**Product:** a tray that carries one 2.5-inch disk into a server's drive bay, so that the disk can be changed while the server runs.

**Who needs it**
- Data-centre technicians, who swap disks from the front aisle by hand, without tools. Fitting a disk into the tray on a bench may need a screwdriver.

**Volume and cost**
- 100,000 a year. A cheap product; cost matters much.

**Must fit**
- Disk: SFF-8201, 69.85 x 100.45 mm, up to 15 mm high, M3 side holes.
- Bay: 76.4 mm across, mouth 18.5 mm high. Side grooves, 17.5 mm high, begin 9 mm behind the mouth.
- Left bay wall: 2.5 mm thick. An opening 5 mm long and 14.5 mm high begins 2 mm behind the mouth, at mid-height; the tray may use it.
- Backplane: the disk's connector end sits 115.6 mm behind the mouth, its base 1 mm above the bay floor. Keep the last 12 mm under the disk clear, 52 mm wide.

**Targets**
- Front stands at most 5 mm out of the bay.
- Plugs and unplugs the connector over its last 4 mm, against 25 N, with at most 15 N from the hand.
- Release needs at most 8 N and stands out by colour.
- Survives a 50 N pull on the front, a 50 N push on the release, and 1 N m on any swinging part at the end of its travel.
- No rattle in the bay.
- Empty mass at most 70 g.
- Life: 500 insertions.

**Environment**
- Dry indoor air. The disk gives off 7 W; the server's fans draw air front to rear. The tray's front needs at least 250 mm² open for air.
- The disk's case is earthed to the bay at several points. Vents in the electrical screen are at most 6 mm on a side.
- Plastic parts above 4 g: UL 94 V-0.

---

Positions run from the tray's front face (y), its centreline (x) and the bay floor (z).

## What the bay leaves over

- **Width:** (76.4 − 69.85) / 2 = 3.3 mm a side for structure, sliding surface and play.
- **Height:** the disk's base is at 1 mm, so a 15 mm disk ends at 16, 1.5 mm under the groove's roof.
- **Depth:** the disk begins 115.6 − 100.45 = 15.2 mm behind the mouth. With the front 3.8 mm proud, that gives 19 mm for handle, latch and fasteners.
- **Loads:** 25 N at the connector, 50 N of pull or thumb, and 1 N m on an open handle.

## Carrying and earthing the disk

**1. A steel pan with plastic rails.** A one-piece moulded tray would fit, but it needs separate metal to carry earth from disk to front. An all-steel tray would need folded flanges to fill the sides, and soft sheet makes poor springs against rattle. I use a pan of 430 stainless with a rail on each side: 0.6 mm of steel and 2.3 mm of rail make 76 mm overall, with 70.2 mm clear for the disk.

**2. 0.6 mm sheet.** The pan has about 7,300 mm² of sheet: 7,300 × 0.6 × 0.0077 g/mm³ = 34 g. At 1 mm it would weigh 56 g and take the tray to about 79 g, over the limit. The 39 floor holes of 8 mm save 9 g and open the disk's underside to air. Stainless needs no plating, so contact faces stay bare.

**3. Rails that hook on.** Three hooks lanced from each pan wall stand 1.15 mm off it. Ledges in the rail, 1.25 mm thick, wedge under them as the rail is pressed 2.4 mm rearward. The bezel then closes the front to within 0.1 mm, so the rail cannot slide back. The disk's screws clamp the rails as well.

**4. Springs moulded into the rails.** Two arched bridges on each rail stand at 17.7 mm and flatten by 0.2 mm in the groove. Two tongues a side stand 0.7 mm out and give 0.5 mm when the tray is empty. A nominal disk lets the walls be drawn in by 0.175 mm, and the tongues still press by 0.3 mm. PC-ABS V0 takes this flexing better than a glass-filled resin.

## Moving 25 N with one finger

**5. A cam lever.** A fixed handle asks the hand for the full 25 N; the limit is 15 N. A lever hinged at the left can work on the opening in the bay wall. Its toes reach 6.8 mm from the pin and the thumb presses at about 52 mm: 25 × 6.8 / 52 = 3.3 N, before friction and the latch.

**6. Toes pull in, a heel throws out.** Closing swings two toes 2.3 mm into the opening, where they bear on its front edge and drive the tray home. Opening turns a heel against the bay's front edge, which ejects the tray by 4.5 mm. The toes can pick it up from only slightly further out than that, so heel and toe sizes are tied together.

**7. The stop takes the abuse.** At 60° the toes' backs land on the end of a wall in the bezel, about 5.2 mm from the pin. 1 N m there is 1,000 / 5.2 = 190 N. The wall lies in line with this force, and gussets tie it to roof and floor. Lever and bezel are PBT with 30 % glass, V0, for stiffness.

## A latch that a pull cannot open

**8. A separate slider.** A flexing hook moulded on the lever would save pieces, but the touch point would then have the lever's colour. An orange acetal slider is hook and thumb pad in one. At about half a gram it needs no V-0 rating, and it slides well on PBT.

**9. A square hook.** The slider overlaps the lever's lip by 1.3 mm and can move just under 3 mm. Its holding face is square to the pull, so pulling gives no sideways push. 1 N m on the shut lever puts 1,000 / 53 = 19 N on it.

**10. Two springs.** The latch spring has 0.35 mm wire, 2.65 mm mean diameter and 11 active turns: 73,000 × 0.35⁴ / (8 × 2.65³ × 11) = 0.67 N/mm. Compressed from 14 to 11.5 mm it gives 1.7 N at rest, and about 3.6 N at the end of the stroke. The lever lies flush and offers no edge to grip, so a torsion spring round the pin swings it out.

## Air and earth through the same front

**11. Vents in line.** Three lever slots of 37.8 × 2.7 mm give 301 mm². The bezel's middle wall covers about 10 mm², leaving 290. The 16 vents behind the ducts, 4 × 5 mm each, have about 310 mm² clear of the pan's left lug, so the slots are the narrowest place.

**12. A thin earthing shield.** Fingers cut in the pan's own 0.6 mm sheet would be (0.6 / 0.2)³ = 27 times as stiff as in 0.2 mm. So a separate strip of 301 spring steel is clamped between bezel and pan. Four fingers press on the bay's roof by about 0.3 mm, and a foot lies flush under the bezel.

**13. Front fixing.** Two screws hold the front. A 50 N pull at the hinge puts 50 × 47.7 / 43 = 55 N on the left one. That screw also passes through a lug folded in from the side wall, so the floor's fold does not carry the pull alone.

## Making 100,000 a year

- **Pan, shield:** progressive dies. Each has one thickness; except at the hooks, the pan's inner bend radius equals its sheet.
- **Rails:** two-plate moulds opening across the rail. A window over each ledge avoids slides.
- **Bezel, lever:** injection moulds opening front to rear, with side cores for the hinge holes; 0.6° of draft on the deep walls.
- **Slider:** two-plate mould, orange resin.
- **Hinge pin:** cold headed from 304 wire, with a knurled neck.
- **Springs:** coiled from 301 wire.
- **Bought:** two 2.2 × 6.5 tapping screws; four countersunk M3 × 5 disk screws, bagged with the tray.

## Putting it together

1. Set each rail over its hooks and press it rearward.
2. Lay the torsion spring in the lever.
3. Snap the slider into the bezel.
4. Put the lever in swung open, so that only the spring's preload is wound, and press in the pin.
5. Lay in the latch spring from behind, then fit the shield, which shuts it in and covers the pin.
6. Screw the front to the pan from inside.

## Check against the brief

| Target | Verdict |
|---|---|
| Disk, bay, backplane | Met: 70.2 mm seat for 69.85 mm; 76 × 18.2 mm front, shield included but not its sprung fingers, in 76.4 × 18.5 mm; floor cut back 13.1 × 54 mm for 12 × 52 mm |
| Front at most 5 mm out | Met: 3.8 mm |
| 4 mm of plugging travel | Heel gives 4.5 mm; toe pick-up to be tried in a gauge bay |
| Hand at most 15 N | 3.3 N for the connector; total with latch and friction to be tested |
| Release at most 8 N | Estimated 6 N with friction; to be tested |
| Release colour | Met: orange on black |
| 50 N pull, 50 N push | To be tested |
| 1 N m on lever | Estimated 50 MPa at the stop; to be tested |
| No rattle | Bridges and tongues press in the bay; to be tested over life |
| 70 g | Estimated 57 g; to be weighed |
| 500 insertions | To be tested |
| 250 mm² for air | Met: 290 mm² |
| Earth, vents at most 6 mm | Vents met at 4 × 5 mm; gaps at the front's sides open, see below; earth contact to be tested |
| V-0 above 4 g | Specified for rails, bezel and lever; grades to be chosen that are rated V-0 at the thinnest walls, 0.9 mm on the rails |
| Low cost | Not costed |

**Still open**
- The toes' pick-up margin over the heel's throw is only about 0.1 mm with the side play used up. Moulding tolerances can eat that, so they must be added up and the heel's throw cut towards 4 mm to suit.
- The bridges stay strained by an estimated 1.2 % in the bay, and an empty tray's tongues by 1.3 %, so they may relax and let the tray rattle. Their creep has to be worked out before release; if too little press is left, they must be made longer.
- The front's sides are plastic and make no earth contact; the screen is open there, 2.6 mm wide over the full height, where a vent may have 6 mm. The shield needs side fingers, unless the buyer allows the gap; that question is unanswered.

design.py (build123d, millimetres) builds the pieces and their assembly, and ends with product, the parts list, where each made piece names the folder of its shop programs. Its other words: bodies: what moves as one, the first standing still; joins: how the copies of a body hold; joints: a tree, each at 0 in the pose drawn; after: joints that move first; holds_by: the pair that keeps a setting, or hand, or load; stops: copies that meet at the end of a range; springs: their two ends; order: each copy with the way it comes from, and how far; show: about six seconds of the product at work; part_of: the larger machine; yearly: how many are made in a year; spec: the ratings, loads, sizes and flows of such a product; tools: tool points with their payload.

FILE: design.py
"""Hot-swap tray for a 2.5-inch disk: steel pan, two rails, and a front with cam lever and sliding latch."""
from math import radians, sin, tan

from build123d import *

WIDTH, HEIGHT, LENGTH = 76, 18, 116
MID = HEIGHT / 2  # bezel, lever, slider, pin and springs are drawn about this height
DRAFT = 0.6
SLOPE = tan(radians(DRAFT))

# Disk seat, SFF-8201: 69.85 wide, M3 side holes 76.6 apart and 3 above the disk's base
SEAT_W, FLOOR_Z = 70.2, 1
DISK_SCREWS = [(28.8 + i * 76.6, FLOOR_Z + 3) for i in (0, 1)]
DISK_SCREW_D, COUNTERSINK_D = 3.4, 6  # for ISO 7046 M3 x 5; disk and screws are fitted by the user

# The maker's own bay is 76.4 across. Its mouth is 18.5 high; the grooves for the rails, 17.5 high, begin 9 behind it.
# The lever works on a web of its left wall (2.5 thick), between the mouth and an opening 5 long and 14.5 high
BAY_MOUTH_Y, BAY_WEB = 3.8, 2

# Pan
SHEET, BEND_R = 0.6, 0.6
WALL_X = SEAT_W / 2 + SHEET
WALL_START, PAN_END, WALL_TOP, WALL_R = 14.8, 111.3, 12, 2.5
FRONT_W, FRONT_TOP, CORNER_R = 64, 16, 0.5  # front wall
LUG_X, LUG_FOOT = 26.4, 2.2  # lugs lap behind the front wall and tie it to the side walls
CUTBACK_W, CUTBACK_Y = 54, 106.3  # clears the backplane's socket
HOLE_D, HOLE_PITCH, ROW_PITCH, FIRST_ROW = 8, 10, 11, 26.7
FLOOR_HOLES = [((i - (n - 1) / 2) * HOLE_PITCH, FIRST_ROW + row * ROW_PITCH)
               for row, n in enumerate((6, 5, 6, 5, 6, 5, 6)) for i in range(n)]
HOOK_W, HOOK_L, HOOK_RISE, HOOK_ROOT = 3.3, 4.4, 1.75, 3.8  # lanced hooks that hold the rails, their tips
VENT_W, VENT_H, VENT_WEB = 4, 5, 0.8  # screen in front wall and shield
VENT_FIELDS = ((-25.2, 4), (-5.4, 4), (18.9, 2))  # first column and count, behind each duct and the latch
VENTS = [(x + i * (VENT_W + VENT_WEB), MID + s * (VENT_H + VENT_WEB) / 2)
         for x, n in VENT_FIELDS for i in range(n) for s in (-1, 1)]

# Rails
RAIL_T, RAIL_H, RAIL_START = WIDTH / 2 - WALL_X, 17, 12.6
TIP_L, TIP_DROP, LEAD, LEAD_L = 6, 1.5, 0.9, 3
WINDOW_Y, WINDOW_Z, WINDOW_L, WINDOW_H = (17.1, 61.3, 95.6), 4.8, 6.6, 3.4
LEDGE_L, LEDGE_RAMP, LEDGE_GRIP, RAIL_SLIDE = 2.3, 0.55, 0.1, 2.4  # a wedge that is tight under each hook
LEDGE_T = HOOK_RISE - SHEET + LEDGE_GRIP
BRIDGE_Y, BRIDGE_RISE, BRIDGE_SILL = (38.2, 90), 0.7, 14.4
BRIDGE_L, BRIDGE_T = 14, 0.95  # thick enough to fill, and so longer, to give 0.2 in the groove
TONGUE_Y, TONGUE_Z, TONGUE_L, TONGUE_W, TONGUE_T = (36.6, 80.4), 5.8, 9.6, 2.8, 1
RELIEF_L, RELIEF_H, BUMP, BUMP_L = 11.8, 5.2, 0.7, 4
DIMPLE, DIMPLE_D = (107.7, 11.2), 3
EJECTORS = {4: [(y, 11.4) for y in (26, 38, 89.6)], 2.5: [(y, 1.7) for y in (15.2, 37.6, 56.5, 76.5)]}  # marks by diameter

# Bezel
DEPTH, WALL, RIB, DUCT_T = 12.5, 1.8, 1.2, 1.4
INNER = MID - WALL
RIM_Y = 1.8
WEB_Y = 7.3  # back of the latch recess
PIVOT = Vector(-33.7, 6)
STOP_X, STOP_Y = 1.8, 4.4  # end and front of the wall that stops the open lever, from the pivot
GUSSET_X, GUSSET_Y = 3.6, 2.9
DUCT_WALLS = (-27.8, -8.1, 11.6)
MOUTH_L, MOUTH_R, MOUTH_H = 21.5, 34.5, 15.2
BOSS_D, PILOT_D = 4.6, 1.9
GUIDE_Z = 2.3  # ribs that guide the slider and, behind the web, its spring
MARK_X, MARK_Z, MARK_D = 36.1, (3, 0, -7.3), 1.5
NOTCH_Y, NOTCH_Z, REBATE, RELIEF = 11.4, 6.4, 0.6, 0.5  # room under the shield's bends and fingers

# Lever
LEVER_L, LEVER_R, PLATE, OPEN = -37, 21, 1.5, 60
SLOT_X, SLOT_L, SLOT_PITCH = -8.1, 37.8, 3.7
SLOT_H = 2.7  # leaves bars that fill
THUMB_X, THUMB_NARROW, THUMB_WIDE = 18.4, 3.7, 5.5
FRAME_Z, FRAME_RIB, FRAME_ROOT, FRAME_TIP = INNER - 0.25, 1.3, 6.8, 5  # ribs behind the face
KNUCKLE_R, KNUCKLE_T, KNUCKLE_HOLE, END_WALL = PIVOT.X - LEVER_L, 2.2, 3.2, 1
TOE_Y, TOE_REACH, TOE_HOOK, TOE_SWING = BAY_MOUTH_Y + BAY_WEB, 6.8, 12, 6.2  # two toes draw the tray in
# The heel between them throws it out, no further than the toes can pick it up again
HEEL_Y, HEEL_REACH, HEEL_W, HEEL_LAND = BAY_MOUTH_Y - 1.3, 4.8, 6, 0.6
CRADLE_Z, CRADLE_Y = 2, 5.4  # ribs that centre the spring's coil for the pin
CATCH_X, CATCH_Y, CATCH_LAND, CATCH_W, RAMP_X, RAMP_Y = 19.9, 3.8, 0.5, 7, 18, 6.6

# Slider
STROKE = 3
PAD_NOSE, PAD_L, PAD_R, PAD_Y, PAD_Z, PAD_NOSE_Z, PAD_HOLLOW = 18.6, 20.4, 25.1, 1.8, 5.1, 3.4, 1
DISH_X, DISH_R, DISH_DEPTH = 21.2, 4, 0.85
LEG_L, LEG_R, LEG_T, BARB, BARB_L = 14.5, 23.5, 1.1, 0.7, 2  # snap legs
WING_Y = FRAME_TIP + 0.6  # the legs run on behind the lever, as a long guide
BARB_Y = WEB_Y + RIB + 0.2
POST_R, POST_W = 23, 3.1  # seat of the latch spring

# Shield
FOIL, FOIL_R, SHIELD_W, SHIELD_Y = 0.2, 0.8, 71.2, 6.2
FINGER_X = [(i - 1.5) * 18.4 for i in range(4)]
FINGER_W, SLIT, SLIT_Z = 6.2, 0.3, 15.3  # slits that free the fingers
FINGER_R, FINGER_ANGLE, FINGER_Z, FINGER_L = 2.4, 72, 15.8, 1.4
CREST_R, CREST_ANGLE, CREST_TAIL = 1.2, 55, 0.7
EAR_X, EAR_Y = -29.8, 4.2  # covers the hinge pin
FRONT_Y = DEPTH + FOIL  # the pan's front face
LUG_Y = FRONT_Y + SHEET

# Bezel screws, by x and the face under the head; the left one also passes through the lug
SCREWS, SCREW_L, SCREW_CLEAR = ((-29, LUG_Y + SHEET), (14, LUG_Y)), 6.5, 2.5

# Hinge pin and springs
PIN_D, PIN_L, PIN_HEAD_D, PIN_HEAD_H, PIN_Z = 3, 17, 3.8, 0.6, MID - 0.7
PIN_NECK_D, PIN_NECK_L, PIN_LEAD, PIN_TIP_D, PIN_GRIP = 3.15, 1, 0.6, 2.3, 0.02
WIRE, COIL_R, COIL_PITCH, COIL_TURNS, PRELOAD = 0.5, 1.9, 1, 8, 25
REAR_ANGLE, REAR_LEG, FRONT_ANGLE, FRONT_LEG = -9.5, 7.2, -22, 6.7  # legs on the left duct wall and the lever's face
WRAP = 360 * COIL_TURNS + 180 + FRONT_ANGLE - REAR_ANGLE
SPRING_D, SPRING_WIRE, SPRING_Y, SPRING_L, SPRING_FREE = 3, 0.35, 10.3, MOUTH_R - POST_R, 14


def at_y(y):
    """A plane across the tray, facing the front."""
    return Plane.XZ.offset(-y)


def span(x0, x1, y0, y1, radius=0):
    """A rectangle between its limits."""
    with Locations(((x0 + x1) / 2, (y0 + y1) / 2)):
        if radius:
            RectangleRounded(abs(x1 - x0), abs(y1 - y0), radius)
        else:
            Rectangle(abs(x1 - x0), abs(y1 - y0))


def screen():
    """Vents and screw holes, alike in the pan's front wall and the shield."""
    with Locations(*VENTS):
        RectangleRounded(VENT_W, VENT_H, CORNER_R)
    with Locations(*[(x, MID) for x, _ in SCREWS]):
        Circle(SCREW_CLEAR / 2)


def boss_front(head_y):
    """A screw's boss ends just beyond its tip."""
    return head_y - SCREW_L - 0.1


def make_pan():
    x, y, z = WALL_X - SHEET / 2, FRONT_Y + SHEET / 2, FLOOR_Z - SHEET / 2
    reach, knee = HOOK_L + HOOK_RISE - HOOK_RISE / sin(radians(45)), SHEET / 2 * tan(radians(22.5))
    with BuildPart() as pan:
        with BuildSketch(at_y(PAN_END)):  # floor and side walls
            with BuildLine():
                FilletPolyline((-x, WALL_TOP), (-x, z), (x, z), (x, WALL_TOP), radius=BEND_R + SHEET / 2)
            trace(line_width=SHEET)
        extrude(amount=PAN_END - WALL_START, dir=(0, -1, 0))
        fillet(pan.edges().filter_by(Axis.X).group_by(Axis.Z)[-1].group_by(Axis.Y)[-1], WALL_R)
        with BuildSketch(Plane.XY.offset(LUG_FOOT)):  # lugs, folded in from the side walls
            with BuildLine():
                FilletPolyline((x, WALL_START), (x, LUG_Y + SHEET / 2), (LUG_X, LUG_Y + SHEET / 2), radius=BEND_R + SHEET / 2)
            trace(line_width=SHEET)
            mirror(about=Plane.YZ)
        extrude(amount=WALL_TOP - LUG_FOOT, dir=(0, 0, 1))
        with BuildSketch(at_y(LUG_Y)):
            with Locations((SCREWS[0][0], MID)):
                Circle(SCREW_CLEAR / 2)
        extrude(amount=-SHEET, mode=Mode.SUBTRACT)
        with BuildSketch(Plane.YZ):  # front wall
            with BuildLine():
                FilletPolyline((y, FRONT_TOP), (y, z), (WALL_START, z), radius=BEND_R + SHEET / 2)
            trace(line_width=SHEET)
        extrude(amount=FRONT_W / 2, both=True)
        fillet(pan.edges().filter_by(Axis.Y).group_by(Axis.Z)[-1], CORNER_R)
        with BuildSketch(at_y(FRONT_Y)):
            screen()
        extrude(amount=-SHEET, mode=Mode.SUBTRACT)
        with BuildSketch():  # floor holes and rear cut-back
            with Locations(*FLOOR_HOLES):
                Circle(HOLE_D / 2)
            with Locations((0, PAN_END)):
                RectangleRounded(CUTBACK_W, 2 * (PAN_END - CUTBACK_Y), CORNER_R)
        extrude(amount=FLOOR_Z, mode=Mode.SUBTRACT)
        fillet(pan.edges().filter_by(Axis.Z).group_by(Axis.Y)[-1].filter_by_position(Axis.X, -CUTBACK_W / 2 - 1, CUTBACK_W / 2 + 1), 1)
        with BuildSketch(Plane.YZ):  # screw holes, room for the tongues, openings of the hooks
            with Locations(*DISK_SCREWS):
                Circle(DISK_SCREW_D / 2)
            with Locations(*[(t + RELIEF_L / 2, TONGUE_Z) for t in TONGUE_Y]):
                RectangleRounded(RELIEF_L, RELIEF_H, CORNER_R)
            with Locations(*[(w + HOOK_ROOT - HOOK_L / 2, WINDOW_Z) for w in WINDOW_Y]):
                Rectangle(HOOK_L, HOOK_W)
        extrude(amount=WALL_X, both=True, mode=Mode.SUBTRACT)
        with BuildSketch(Plane.XY.offset(WINDOW_Z)):  # hooks step out at 45 degrees and point forward
            with Locations(*[(WALL_X, w + HOOK_ROOT) for w in WINDOW_Y]):
                Polygon((-SHEET, -knee), (HOOK_RISE - SHEET, -HOOK_RISE - knee), (HOOK_RISE - SHEET, -reach),
                        (HOOK_RISE, -reach), (HOOK_RISE, knee - HOOK_RISE), (0, knee), (-SHEET, knee), align=None)
            mirror(about=Plane.YZ)
        extrude(amount=HOOK_W / 2, both=True)
    return pan.part


def make_right_rail():
    """Its inner face lies at x = 0."""
    outside = Plane.YZ.offset(RAIL_T)
    with BuildPart() as rail:
        with BuildSketch(Plane.YZ) as outline:
            Polygon((RAIL_START, 0), (LENGTH - TIP_L, 0), (LENGTH, TIP_DROP), (LENGTH, RAIL_H - TIP_DROP),
                    (LENGTH - TIP_L, RAIL_H), (RAIL_START, RAIL_H), align=None)
            fillet(outline.vertices().group_by(Axis.X)[-1], 0.8)
            for y in BRIDGE_Y:  # spring bridges take up the play in height
                with BuildLine():
                    arch = SagittaArc((y - BRIDGE_L / 2, RAIL_H), (y + BRIDGE_L / 2, RAIL_H), BRIDGE_RISE)
                    Line(arch @ 1, arch @ 0)
                make_face()
        extrude(amount=RAIL_T, taper=DRAFT)
        with BuildSketch():  # the tip leads in sideways too
            Polygon((RAIL_T, LENGTH - LEAD_L), (RAIL_T, LENGTH), (RAIL_T - LEAD, LENGTH), align=None)
        extrude(amount=HEIGHT, mode=Mode.SUBTRACT)
        with BuildSketch(Plane.YZ):  # slots that free the bridges, and windows for the hooks
            for y in BRIDGE_Y:
                a, b, z = y - BRIDGE_L / 2, y + BRIDGE_L / 2, RAIL_H - BRIDGE_T
                with BuildLine():
                    SagittaArc((a, z), (b, z), BRIDGE_RISE)
                    Polyline((b, z), (b, BRIDGE_SILL), (a, BRIDGE_SILL), (a, z))
                make_face()
            with Locations(*[(y + WINDOW_L / 2, WINDOW_Z) for y in WINDOW_Y]):
                Rectangle(WINDOW_L, WINDOW_H)
        extrude(amount=RAIL_T, taper=-DRAFT, mode=Mode.SUBTRACT)
        with BuildSketch(Plane.XY.offset(WINDOW_Z)):  # ramped ledges that wedge under the hooks
            with Locations(*[(0, y) for y in WINDOW_Y]):
                Polygon((0, -1), (LEDGE_T, -1), (LEDGE_T, LEDGE_L / 2), (LEDGE_T - LEDGE_RAMP, LEDGE_L), (0, LEDGE_L), align=None)
        extrude(amount=WINDOW_H / 2 + 0.1, both=True)
        with BuildSketch(outside.offset(-TONGUE_T)):  # room for the tongues
            with Locations(*[(y + RELIEF_L / 2, TONGUE_Z) for y in TONGUE_Y]):
                RectangleRounded(RELIEF_L, RELIEF_H, CORNER_R)
        extrude(amount=RAIL_T, both=True, taper=-DRAFT, mode=Mode.SUBTRACT)
        with BuildSketch(Plane.XY.offset(TONGUE_Z)):  # tongues take up the play in width, also with the walls drawn onto a disk
            with Locations(*[(RAIL_T, y) for y in TONGUE_Y]):
                Polygon((-TONGUE_T, -1), (0, -1), (0, TONGUE_L - BUMP_L), (BUMP, TONGUE_L - BUMP_L / 2),
                        (0, TONGUE_L), (-TONGUE_T, TONGUE_L), align=None)
        extrude(amount=TONGUE_W / 2, both=True)
        with Locations(*[outside.location * Pos(p) for p in DISK_SCREWS]):
            CounterSinkHole(DISK_SCREW_D / 2, COUNTERSINK_D / 2, counter_sink_angle=90)
        with Locations(outside.location * Pos(DIMPLE)):
            Hole(DIMPLE_D / 2, 0.8)
        for d, places in EJECTORS.items():
            with Locations(*[outside.location * Pos(p) for p in places]):
                Hole(d / 2, 0.1)
    return rail.part


def make_left_rail():
    return mirror(make_right_rail(), Plane.YZ)


def make_bezel():
    side, back = WIDTH / 2, WEB_Y + RIB
    with BuildPart() as bezel:
        with BuildSketch(at_y(DEPTH)):
            RectangleRounded(WIDTH, HEIGHT, 0.6)
        extrude(amount=DEPTH, taper=DRAFT)
        fillet(bezel.faces().sort_by(Axis.Y)[0].edges(), 0.4)
        with BuildSketch():  # seat of the lever, rounded about the pivot
            span(-side - 1, MOUTH_L, -1, RIM_Y)
            span(-side - 1, PIVOT.X, 0, PIVOT.Y)
            with Locations(PIVOT):
                Circle(PIVOT.Y - RIM_Y, mode=Mode.SUBTRACT)
        extrude(amount=HEIGHT, both=True, mode=Mode.SUBTRACT)
        with BuildSketch(at_y(0)):  # hollow, open at the left for the toes
            span(-side - 2, MOUTH_R, -INNER, INNER, CORNER_R)
        extrude(amount=-DEPTH, taper=DRAFT, mode=Mode.SUBTRACT)
        with BuildSketch(at_y(0)):  # mouth of the latch recess
            span(MOUTH_L - 1, MOUTH_R, -MOUTH_H / 2, MOUTH_H / 2, CORNER_R)
        extrude(amount=-RIM_Y, taper=DRAFT, mode=Mode.SUBTRACT)
        with BuildSketch(at_y(DEPTH)):  # rear wall of the hinge: the open lever's toes land on its end and load it lengthwise
            span(PIVOT.X + STOP_X, DUCT_WALLS[0], -INNER - 0.5, INNER + 0.5)
        extrude(amount=DEPTH - PIVOT.Y - STOP_Y, taper=DRAFT)
        with BuildSketch(*[Plane.XY.offset(s * INNER) for s in (-1, 1)]):  # gussets brace it on roof and floor
            with Locations((DUCT_WALLS[0], PIVOT.Y + STOP_Y)):
                Polygon((0, 0), (-GUSSET_X, 0), (0, -GUSSET_Y), align=None)
        extrude(amount=RIB, both=True)
        with BuildSketch(at_y(DEPTH)):  # walls of the two air ducts, and the latch's housing
            for x in DUCT_WALLS:
                span(x - DUCT_T / 2, x + DUCT_T / 2, -INNER - 0.5, INNER + 0.5)
            span(DUCT_WALLS[-1], MOUTH_R + 1, -INNER - 0.5, INNER + 0.5)
        extrude(amount=DEPTH - WEB_Y, taper=DRAFT)
        with BuildSketch(at_y(WEB_Y)):  # the middle wall backs the lever's bars
            with Locations((DUCT_WALLS[1], 0)):
                Rectangle(DUCT_T - 2 * SLOPE * (DEPTH - WEB_Y), 2 * (FRAME_Z - FRAME_RIB - 0.3))
        extrude(amount=WEB_Y - PLATE - 0.15, taper=DRAFT)
        for start, front in ((PAD_L, CATCH_Y), (PAD_R - PAD_HOLLOW + STROKE + 0.05, PAD_Y + 0.6)):
            with BuildSketch(at_y(WEB_Y)):  # the slider rides on these ribs, and their step ends its stroke
                for z in (-GUIDE_Z, GUIDE_Z):
                    span(start, MOUTH_R + 0.5, z - RIB / 2, z + RIB / 2)
            extrude(amount=WEB_Y - front, taper=DRAFT)
        with BuildSketch(at_y(DEPTH)):  # rooms for the spring and the barbs
            span(SCREWS[1][0] + BOSS_D / 2, MOUTH_R, -GUIDE_Z + RIB / 2, GUIDE_Z - RIB / 2)
            for s in (-1, 1):
                span(DUCT_WALLS[-1] + DUCT_T / 2, side - WALL, s * (GUIDE_Z + RIB / 2), s * INNER, CORNER_R)
        extrude(amount=DEPTH - back, taper=DRAFT, mode=Mode.SUBTRACT)
        with BuildSketch(at_y(WEB_Y)):  # slots for the slider's legs and post; at rest the legs meet their left ends
            for s in (-1, 1):
                span(LEG_L, LEG_R + STROKE + 0.3, s * (PAD_Z - LEG_T - BARB - 0.2), s * (PAD_Z + 0.2))
            span(PAD_L - 0.2, POST_R + STROKE + 0.4, -GUIDE_Z + RIB / 2, GUIDE_Z - RIB / 2)
        extrude(amount=-RIB, mode=Mode.SUBTRACT)
        for (x, head_y), start in zip(SCREWS, (DEPTH, WEB_Y)):  # screw bosses, cored right through
            with BuildSketch(at_y(start)), Locations((x, 0)):
                Circle(BOSS_D / 2)
            extrude(amount=start - boss_front(head_y), taper=DRAFT)
            with BuildSketch(at_y(DEPTH)), Locations((x, 0)):
                Circle(PILOT_D / 2)
            extrude(amount=DEPTH - boss_front(head_y), taper=DRAFT, mode=Mode.SUBTRACT)
        with BuildSketch(*[Plane.YZ.offset(x) for x in FINGER_X]):  # room for the shield's fingers and bend
            Polygon((DEPTH - 0.3, NOTCH_Z), (DEPTH, NOTCH_Z), (DEPTH, MID + 1), (SHIELD_Y, MID + 1), (SHIELD_Y, MID - RELIEF),
                    (NOTCH_Y, MID - RELIEF - 0.1), align=None)
        extrude(amount=FINGER_W / 2 + SLIT, both=True, mode=Mode.SUBTRACT)
        with BuildSketch(at_y(DEPTH)):
            span(-WALL_X, WALL_X, MID - REBATE, MID + 1)
            span(-WALL_X, WALL_X, -MID - 1, FOIL + REBATE - MID)
        extrude(amount=REBATE, mode=Mode.SUBTRACT)
        with BuildSketch(Plane.YZ):  # the shield's foot lies flush in the underside
            Polygon((SHIELD_Y - 0.2, -MID), (DEPTH, -MID), (DEPTH, FOIL + 0.07 - MID), (SHIELD_Y - 0.2, FOIL - MID), align=None)
        extrude(amount=WALL_X, both=True, mode=Mode.SUBTRACT)
        with Locations((PIVOT.X, PIVOT.Y, MID)):  # the pin runs in freely, and grips with neck and tip at the last
            CounterBoreHole((PIN_NECK_D - PIN_GRIP) / 2, PIN_HEAD_D / 2 + 0.1, MID - PIN_Z, depth=MID)
            Hole((PIN_D - PIN_GRIP) / 2)
        with BuildSketch(at_y(0)):  # blind marks; the tray has no light pipes
            with Locations(*[(MARK_X, z) for z in MARK_Z]):
                Circle(MARK_D / 2)
        extrude(amount=-0.3, mode=Mode.SUBTRACT)
    return bezel.part


def toe_points():
    """A toe's outline. Its face is hooked, so that it draws without wedging; its back is laid out as it lies on the stop."""
    face = [(LEVER_L - 0.08, TOE_Y + (TOE_REACH - KNUCKLE_R) * tan(radians(TOE_HOOK))), (PIVOT.X - TOE_REACH, TOE_Y)]
    back = [(0.4 - KNUCKLE_R, TOE_SWING), (0.6, TOE_SWING), (STOP_X, TOE_SWING - 0.2), (STOP_X, STOP_Y - 0.3)]
    return [Vector(p) for p in face] + [PIVOT + Vector(p).rotate(Axis.Z, OPEN) for p in back]

def make_lever():
    rear, gap = PIVOT.Y + TOE_SWING, FRAME_Z - KNUCKLE_T
    with BuildPart() as frame:
        with BuildSketch() as plan:  # ribs, knuckles and toes
            Polygon((THUMB_X, PLATE), (THUMB_X - 0.05, FRAME_TIP), (DUCT_WALLS[0] - DUCT_T / 2, FRAME_ROOT),
                    PIVOT + (1.2, KNUCKLE_R), *toe_points()[::-1], (LEVER_L, PLATE), align=None)
            fillet(plan.vertices().sort_by(Axis.X)[:2], 0.3)
            fillet(plan.vertices().sort_by_distance(toe_points()[0])[0], 0.6)
        extrude(amount=FRAME_Z, both=True)
        with BuildSketch(at_y(PLATE)):  # draft
            Rectangle(2 * WIDTH, 2 * FRAME_Z)
        extrude(amount=-rear, taper=DRAFT, mode=Mode.INTERSECT)
        with BuildSketch(at_y(rear)):  # cored from behind
            span(LEVER_L + END_WALL, PIVOT.X + KNUCKLE_R + 2, -gap, gap, CORNER_R)
            span(PIVOT.X + KNUCKLE_R + 0.3, THUMB_X - FRAME_RIB, FRAME_RIB - FRAME_Z, FRAME_Z - FRAME_RIB, CORNER_R)
        extrude(amount=rear - PLATE, taper=DRAFT, mode=Mode.SUBTRACT)
        with BuildSketch(at_y(rear)):  # the toes stand clear of the heel, so that both draw from the mould
            span(-WIDTH, LEVER_L + 0.1, -HEEL_W / 2 - 0.3, HEEL_W / 2 + 0.3)
        extrude(amount=rear - HEEL_Y, taper=DRAFT, mode=Mode.SUBTRACT)
        with BuildSketch() as heel:
            nose = PIVOT.X - HEEL_REACH
            Polygon((LEVER_L + 0.3, 0.3), (LEVER_L + 0.3, HEEL_Y), (nose, HEEL_Y), (nose, HEEL_Y - HEEL_LAND), align=None)
            fillet(heel.vertices().group_by(Axis.X)[0], 0.3)
        extrude(amount=HEEL_W / 2, both=True)
        with BuildSketch(at_y(PLATE)):  # cradle of the spring
            for z in (-CRADLE_Z, CRADLE_Z):
                span(LEVER_L + END_WALL / 2, PIVOT.X + KNUCKLE_R, z - END_WALL / 2, z + END_WALL / 2)
        extrude(amount=PLATE - CRADLE_Y, taper=DRAFT)
        with Locations(PIVOT):
            Cylinder(COIL_R + WIRE / 2 + 0.08, 2 * gap - 1, mode=Mode.SUBTRACT)
        with BuildSketch():  # catch, with the ramp that pushes the slider aside
            Polygon((THUMB_X - 1, PLATE), (THUMB_X, PLATE), (THUMB_X, CATCH_Y), (CATCH_X, CATCH_Y),
                    (CATCH_X, CATCH_Y + CATCH_LAND), (RAMP_X, RAMP_Y), (THUMB_X - FRAME_RIB, RAMP_Y),
                    (THUMB_X - FRAME_RIB, FRAME_TIP), align=None)
        extrude(amount=CATCH_W / 2, both=True)
        with Locations(PIVOT):
            Hole(KNUCKLE_HOLE / 2)
    with BuildPart() as lever:
        with BuildSketch(at_y(PLATE)) as face:
            Polygon((LEVER_L, -MID), (LEVER_R, -MID), (LEVER_R, -THUMB_WIDE), (THUMB_X, -THUMB_NARROW),
                    (THUMB_X, THUMB_NARROW), (LEVER_R, THUMB_WIDE), (LEVER_R, MID), (LEVER_L, MID), align=None)
            fillet(face.vertices(), 1)
        extrude(amount=PLATE, taper=1)
        fillet(lever.faces().sort_by(Axis.Y)[0].edges(), 0.4)
        with BuildSketch(at_y(PLATE)):  # vents
            with Locations((SLOT_X, 0)), GridLocations(0, SLOT_PITCH, 1, 3):
                SlotOverall(SLOT_L, SLOT_H)
        extrude(amount=PLATE, taper=-1, mode=Mode.SUBTRACT)
        add(frame.part)
    return lever.part


def make_slider():
    tip, inner, lean = BARB_Y + BARB_L, PAD_Z - LEG_T, SLOPE * (BARB_Y - CATCH_Y)
    with BuildPart() as legs:
        with BuildSketch(Plane.YZ.offset(LEG_L)):  # one leg; its barb catches behind the web
            Polygon((CATCH_Y, inner - 0.2), (CATCH_Y + 0.5, inner), (tip, inner + 0.1), (tip, PAD_Z - 0.1),
                    (BARB_Y + 0.5, PAD_Z + BARB), (BARB_Y, PAD_Z + BARB), (BARB_Y, PAD_Z + lean), (CATCH_Y, PAD_Z), align=None)
        extrude(amount=LEG_R - LEG_L)
        with BuildSketch(at_y(CATCH_Y)):
            span(LEG_L, LEG_R, 0, MID)
        extrude(amount=CATCH_Y - tip, taper=DRAFT, mode=Mode.INTERSECT)
        with BuildSketch(at_y(WING_Y)):  # beyond the pad's corner it is a wing that passes behind the lever's end
            Polygon((0, PAD_NOSE_Z), (PAD_NOSE, PAD_NOSE_Z), (PAD_L, PAD_Z), (PAD_L, MID), (0, MID), align=None)
        extrude(amount=WING_Y, mode=Mode.SUBTRACT)
    with BuildPart() as slider:
        with BuildSketch(at_y(CATCH_Y)) as pad:  # thumb pad; its nose holds the lever's catch
            with BuildLine():
                Polyline((PAD_R, PAD_Z), (PAD_L, PAD_Z), (PAD_NOSE, PAD_NOSE_Z), (PAD_NOSE, -PAD_NOSE_Z),
                         (PAD_L, -PAD_Z), (PAD_R, -PAD_Z))
                ThreePointArc((PAD_R, -PAD_Z), (PAD_R - PAD_HOLLOW, 0), (PAD_R, PAD_Z))
            make_face()
            fillet(pad.vertices().group_by(Axis.X)[0], 1.5)
            fillet(pad.vertices().group_by(Axis.X)[-1], 0.4)
        extrude(amount=CATCH_Y - PAD_Y, dir=(0, -1, 0))
        chamfer(slider.faces().sort_by(Axis.Y)[0].edges(), 0.3)
        with Locations((DISH_X, PAD_Y + DISH_DEPTH - DISH_R)):
            Cylinder(DISH_R, HEIGHT, mode=Mode.SUBTRACT)
        with BuildSketch(at_y(CATCH_Y)):  # post for the spring
            span(PAD_L, POST_R + SLOPE * (SPRING_Y - CATCH_Y), -POST_W / 2, POST_W / 2)
        extrude(amount=CATCH_Y - DEPTH + 0.3, taper=DRAFT)
        add([legs.part, legs.part.mirror(Plane.XY)])
    return slider.part


def make_shield():
    y, z, gap = DEPTH + FOIL / 2, HEIGHT + FOIL / 2, FINGER_W / 2 + SLIT
    with BuildPart() as shield:
        with BuildSketch(Plane.YZ):  # top strip, wall, and a foot for the bay's floor or the fingers of the tray below
            with BuildLine():
                FilletPolyline((SHIELD_Y, FOIL / 2), (y, FOIL / 2), (y, z), (SHIELD_Y, z), radius=FOIL_R + FOIL / 2)
            trace(line_width=FOIL)
        extrude(amount=SHIELD_W / 2, both=True)
        with BuildSketch(Plane.XY.offset(HEIGHT)):
            span(-SHIELD_W / 2, EAR_X, EAR_Y, SHIELD_Y)
        extrude(amount=FOIL)
        with BuildSketch(Plane.XY.offset(SLIT_Z)):
            for x in FINGER_X:
                span(x - gap, x + gap, SHIELD_Y, FRONT_Y)
        extrude(amount=HEIGHT, mode=Mode.SUBTRACT)
        with BuildSketch(*[Plane.YZ.offset(x) for x in FINGER_X]):  # earth fingers press on the bay's roof with a round crest
            with BuildLine():
                Line((y, SLIT_Z), (y, FINGER_Z))
                bow = JernArc((y, FINGER_Z), (0, 1), FINGER_R + FOIL / 2, FINGER_ANGLE)
                arm = PolarLine(bow @ 1, FINGER_L, direction=bow % 1)
                crest = JernArc(arm @ 1, arm % 1, CREST_R + FOIL / 2, CREST_ANGLE)
                PolarLine(crest @ 1, CREST_TAIL, direction=crest % 1)
            trace(line_width=FOIL)
        extrude(amount=FINGER_W / 2, both=True)
        corners = shield.edges().filter_by(lambda e: abs(e.length - FOIL) < 0.01).group_by(Axis.Y)
        fillet(corners[0] + corners[2], CORNER_R)  # of the ear and the fingers
        with BuildSketch(at_y(DEPTH)):
            screen()
        extrude(amount=-FOIL, mode=Mode.SUBTRACT)
    return shield.part


def pin_profile():
    """Radius and height along the hinge pin, from its tapered tip over the neck to the head."""
    shank, neck, head = PIN_D / 2, PIN_NECK_D / 2, PIN_HEAD_D / 2
    return [(0, -PIN_L), (PIN_TIP_D / 2, -PIN_L), (shank, PIN_LEAD - PIN_L), (shank, -PIN_NECK_L - 0.2), (neck, -PIN_NECK_L),
            (neck, 0), (head, 0), (head, PIN_HEAD_H - 0.15), (head - 0.15, PIN_HEAD_H), (0, PIN_HEAD_H)]


def make_hinge_pin():
    # The knurl on its neck is drawn plain
    with BuildPart() as pin:
        with BuildSketch(Plane.XZ):
            Polygon(*pin_profile(), align=None)
        revolve(axis=Axis.Z)
    return pin.part


def spring_legs():
    """Tip and root of the leg on the bezel, then root and tip of the leg on the lever."""
    half = COIL_PITCH * WRAP / 720
    rear = [Vector(x, COIL_R, -half).rotate(Axis.Z, REAR_ANGLE) for x in (REAR_LEG, 0)]
    return rear + [Vector(x, -COIL_R, half).rotate(Axis.Z, FRONT_ANGLE) for x in (0, FRONT_LEG)]


def make_lever_spring():
    start, rear, front, end = spring_legs()
    with BuildPart() as spring:
        with BuildLine() as wire:
            Line(start, rear)
            add(Edge.make_helix(COIL_PITCH, front.Z - rear.Z, COIL_R, (0, 0, rear.Z)).rotate(Axis.Z, 90 + REAR_ANGLE))
            Line(front, end)
        with BuildSketch(Plane(start, z_dir=rear - start)):
            Circle(WIRE / 2)
        sweep(path=wire.wire(), is_frenet=True)
    return spring.part


def make_latch_spring():
    # A coil of 11 active turns, drawn as the tube that it fills
    with BuildPart() as spring:
        with BuildSketch():
            Circle(SPRING_D / 2)
            Circle(SPRING_D / 2 - SPRING_WIRE, mode=Mode.SUBTRACT)
        extrude(amount=SPRING_L)
    return spring.part


def make_screw():
    # Pan-head tapping screw 2.2 x 6.5
    with BuildPart() as screw:
        Cylinder(2.1, 1.8, align=(Align.CENTER, Align.CENTER, Align.MIN))
        fillet(screw.edges().sort_by(Axis.Z)[-1], 0.7)
        Cylinder(1.1, SCREW_L, align=(Align.CENTER, Align.CENTER, Align.MAX))
    return screw.part


if __name__ == "__main__":
    front, screw = Location((0, 0, MID)), make_screw()
    assembly = Compound(children=[
        Location() * make_pan(),  # Pan-1
        Location((WALL_X, 0, 0)) * make_right_rail(),  # Right rail-1
        Location((-WALL_X, 0, 0)) * make_left_rail(),  # Left rail-1
        front * make_bezel(),  # Bezel-1
        front * make_lever(),  # Lever-1
        front * make_slider(),  # Slider-1
        Location() * make_shield(),  # Shield-1
        Location((PIVOT.X, PIVOT.Y, MID + PIN_Z)) * make_hinge_pin(),  # Hinge pin-1
        Location((PIVOT.X, PIVOT.Y, MID)) * make_lever_spring(),  # Lever spring-1
        Location((POST_R, SPRING_Y, MID), (0, 90, 0)) * make_latch_spring(),  # Latch spring-1
        *[Location((x, y, MID), (-90, 0, 0)) * screw for x, y in SCREWS],  # Bezel screw
    ])

BLACK = "#2c2e34 plastic"
HINGE = PIVOT + (0, 0, MID)
product = {
    "name": "2.5-inch hot-swap drive tray",
    "yearly": 100000,
    "pieces": {
        "Pan": {"folder": "pan", "material": "stainless steel 430", "finish": "stainless steel"},
        "Right rail": {"folder": "right_rail", "material": "PC-ABS V0", "finish": BLACK},
        "Left rail": {"folder": "left_rail", "material": "PC-ABS V0", "finish": BLACK},
        "Bezel": {"folder": "bezel", "material": "PBT-GF30 V0", "finish": BLACK},
        "Lever": {"folder": "lever", "material": "PBT-GF30 V0", "finish": BLACK},
        "Slider": {"folder": "slider", "material": "acetal (POM)", "finish": "#ff6a28 plastic"},
        "Shield": {"folder": "shield", "material": "stainless spring steel 301", "finish": "stainless steel"},
        "Hinge pin": {"folder": "hinge_pin", "material": "stainless steel 304", "finish": "stainless steel"},
        "Lever spring": {"folder": "lever_spring", "material": "stainless spring steel 301", "finish": "stainless steel"},
        "Latch spring": {"folder": "latch_spring", "material": "stainless spring steel 301", "finish": "stainless steel"},
        "Bezel screw": {"bought": "TAPPING 2.2x6.5"},
    },
    "bodies": {"tray": ["Pan-1"], "lever": ["Lever-1"], "slider": ["Slider-1"]},
    # The rails' ledges are pressed under the pan's hooks.
    # The slider is not fixed by its snap: the barbs keep it in the bezel, and it slides there
    "joins": [["Hinge pin-1", "Bezel-1", "press"], ["Slider-1", "Bezel-1", "snap"],
              ["Right rail-1", "Pan-1", "press"], ["Left rail-1", "Pan-1", "press"]],
    # The rails' bridges and tongues and the shield's fingers flex in the bay; here they stand unbent
    "joints": [
        {"name": "latch", "type": "slide", "on": "tray", "moves": "slider", "at": [PAD_L, WEB_Y, MID],
         "axis": [1, 0, 0], "range": [0, STROKE]},
        {"name": "lever", "type": "hinge", "on": "tray", "moves": "lever", "at": HINGE, "axis": [0, 0, -1],
         "range": [0, OPEN], "after": {"latch": STROKE}, "holds_by": ["Slider-1", "Lever-1"]},
    ],
    "stops": [
        {"joint": "latch", "at": 0, "between": ["Slider-1", "Bezel-1"]},
        {"joint": "latch", "at": STROKE, "between": ["Slider-1", "Bezel-1"]},
        {"joint": "lever", "at": OPEN, "between": ["Lever-1", "Bezel-1"]},
    ],
    "springs": [
        {"copy": "Latch spring-1", "from": ["slider", [POST_R, SPRING_Y, MID]], "to": ["tray", [MOUTH_R, SPRING_Y, MID]]},
        {"copy": "Lever spring-1", "from": ["tray", HINGE + spring_legs()[0]], "to": ["lever", HINGE + spring_legs()[-1]]},
    ],
    "order": [
        {"put": ["Pan-1"]},
        {"put": ["Right rail-1"], "path": [[0, -RAIL_SLIDE, 0], [10, 0, 0]]},
        {"put": ["Left rail-1"], "path": [[0, -RAIL_SLIDE, 0], [-10, 0, 0]]},
        {"group": "handle", "steps": [
            {"put": ["Lever-1"]},
            {"put": ["Lever spring-1"], "from": [0, 1, 0], "travel": 12},
        ]},
        {"group": "front", "steps": [
            {"put": ["Bezel-1"]},
            {"put": ["Slider-1"], "from": [0, -1, 0], "travel": 15},
            # The lever goes in swung open, so that the duct wall winds its spring by the preload only; here it is shut
            {"put": ["@handle"], "path": [[PAD_NOSE - CATCH_X - 0.3, 0, 0], [0, -15, 0]]},
            {"put": ["Hinge pin-1"], "from": [0, 0, 1], "travel": 20},
            {"put": ["Latch spring-1"], "from": [0, 1, 0], "travel": 10},
            {"put": ["Shield-1"], "from": [0, 1, 0], "travel": 12},
        ]},
        {"put": ["@front"], "from": [0, -1, 0], "travel": 20},
        {"put": ["Bezel screw-1", "Bezel screw-2"], "from": [0, 1, 0], "travel": 12},
    ],
    "show": [
        {"move": {"latch": STROKE}, "seconds": 0.8},
        {"move": {"lever": 20}, "seconds": 0.4},
        {"move": {"latch": 0}, "seconds": 0.4},
        {"move": {"lever": OPEN}, "seconds": 1.4},
        {"move": {"lever": 4.6}, "seconds": 1.8},
        {"move": {"lever": 2.8, "latch": 1.5}, "seconds": 0.5},  # the catch's ramp pushes the slider aside
        {"move": {"lever": 0}, "seconds": 0.4},
        {"move": {"latch": 0}, "seconds": 0.3},
    ],
    "part_of": "server drive bay",
    "spec": {
        "size": [79.2, LENGTH, 18.8],  # over toes, tongues and fingers
        "mates": [["Pan-1", "drive 2.5 bay"]],  # the disk's seat; the outside follows no standard
        "swap": {"pull": [0, -1, 0], "grip": "Lever-1", "release": "latch", "tools": False},
        "air": {"in": [0, -1, 0], "watts": 7, "rise": 15},  # the disk's heat, carried off by the server's fans
        "loads": [{"joint": "lever", "newton_metres": 1}, {"joint": "latch", "newtons": 50},
                  {"on": "Bezel-1", "newtons": 50, "way": [0, -1, 0], "at": HINGE + (0, 0, MID - 1)}],
    },
}
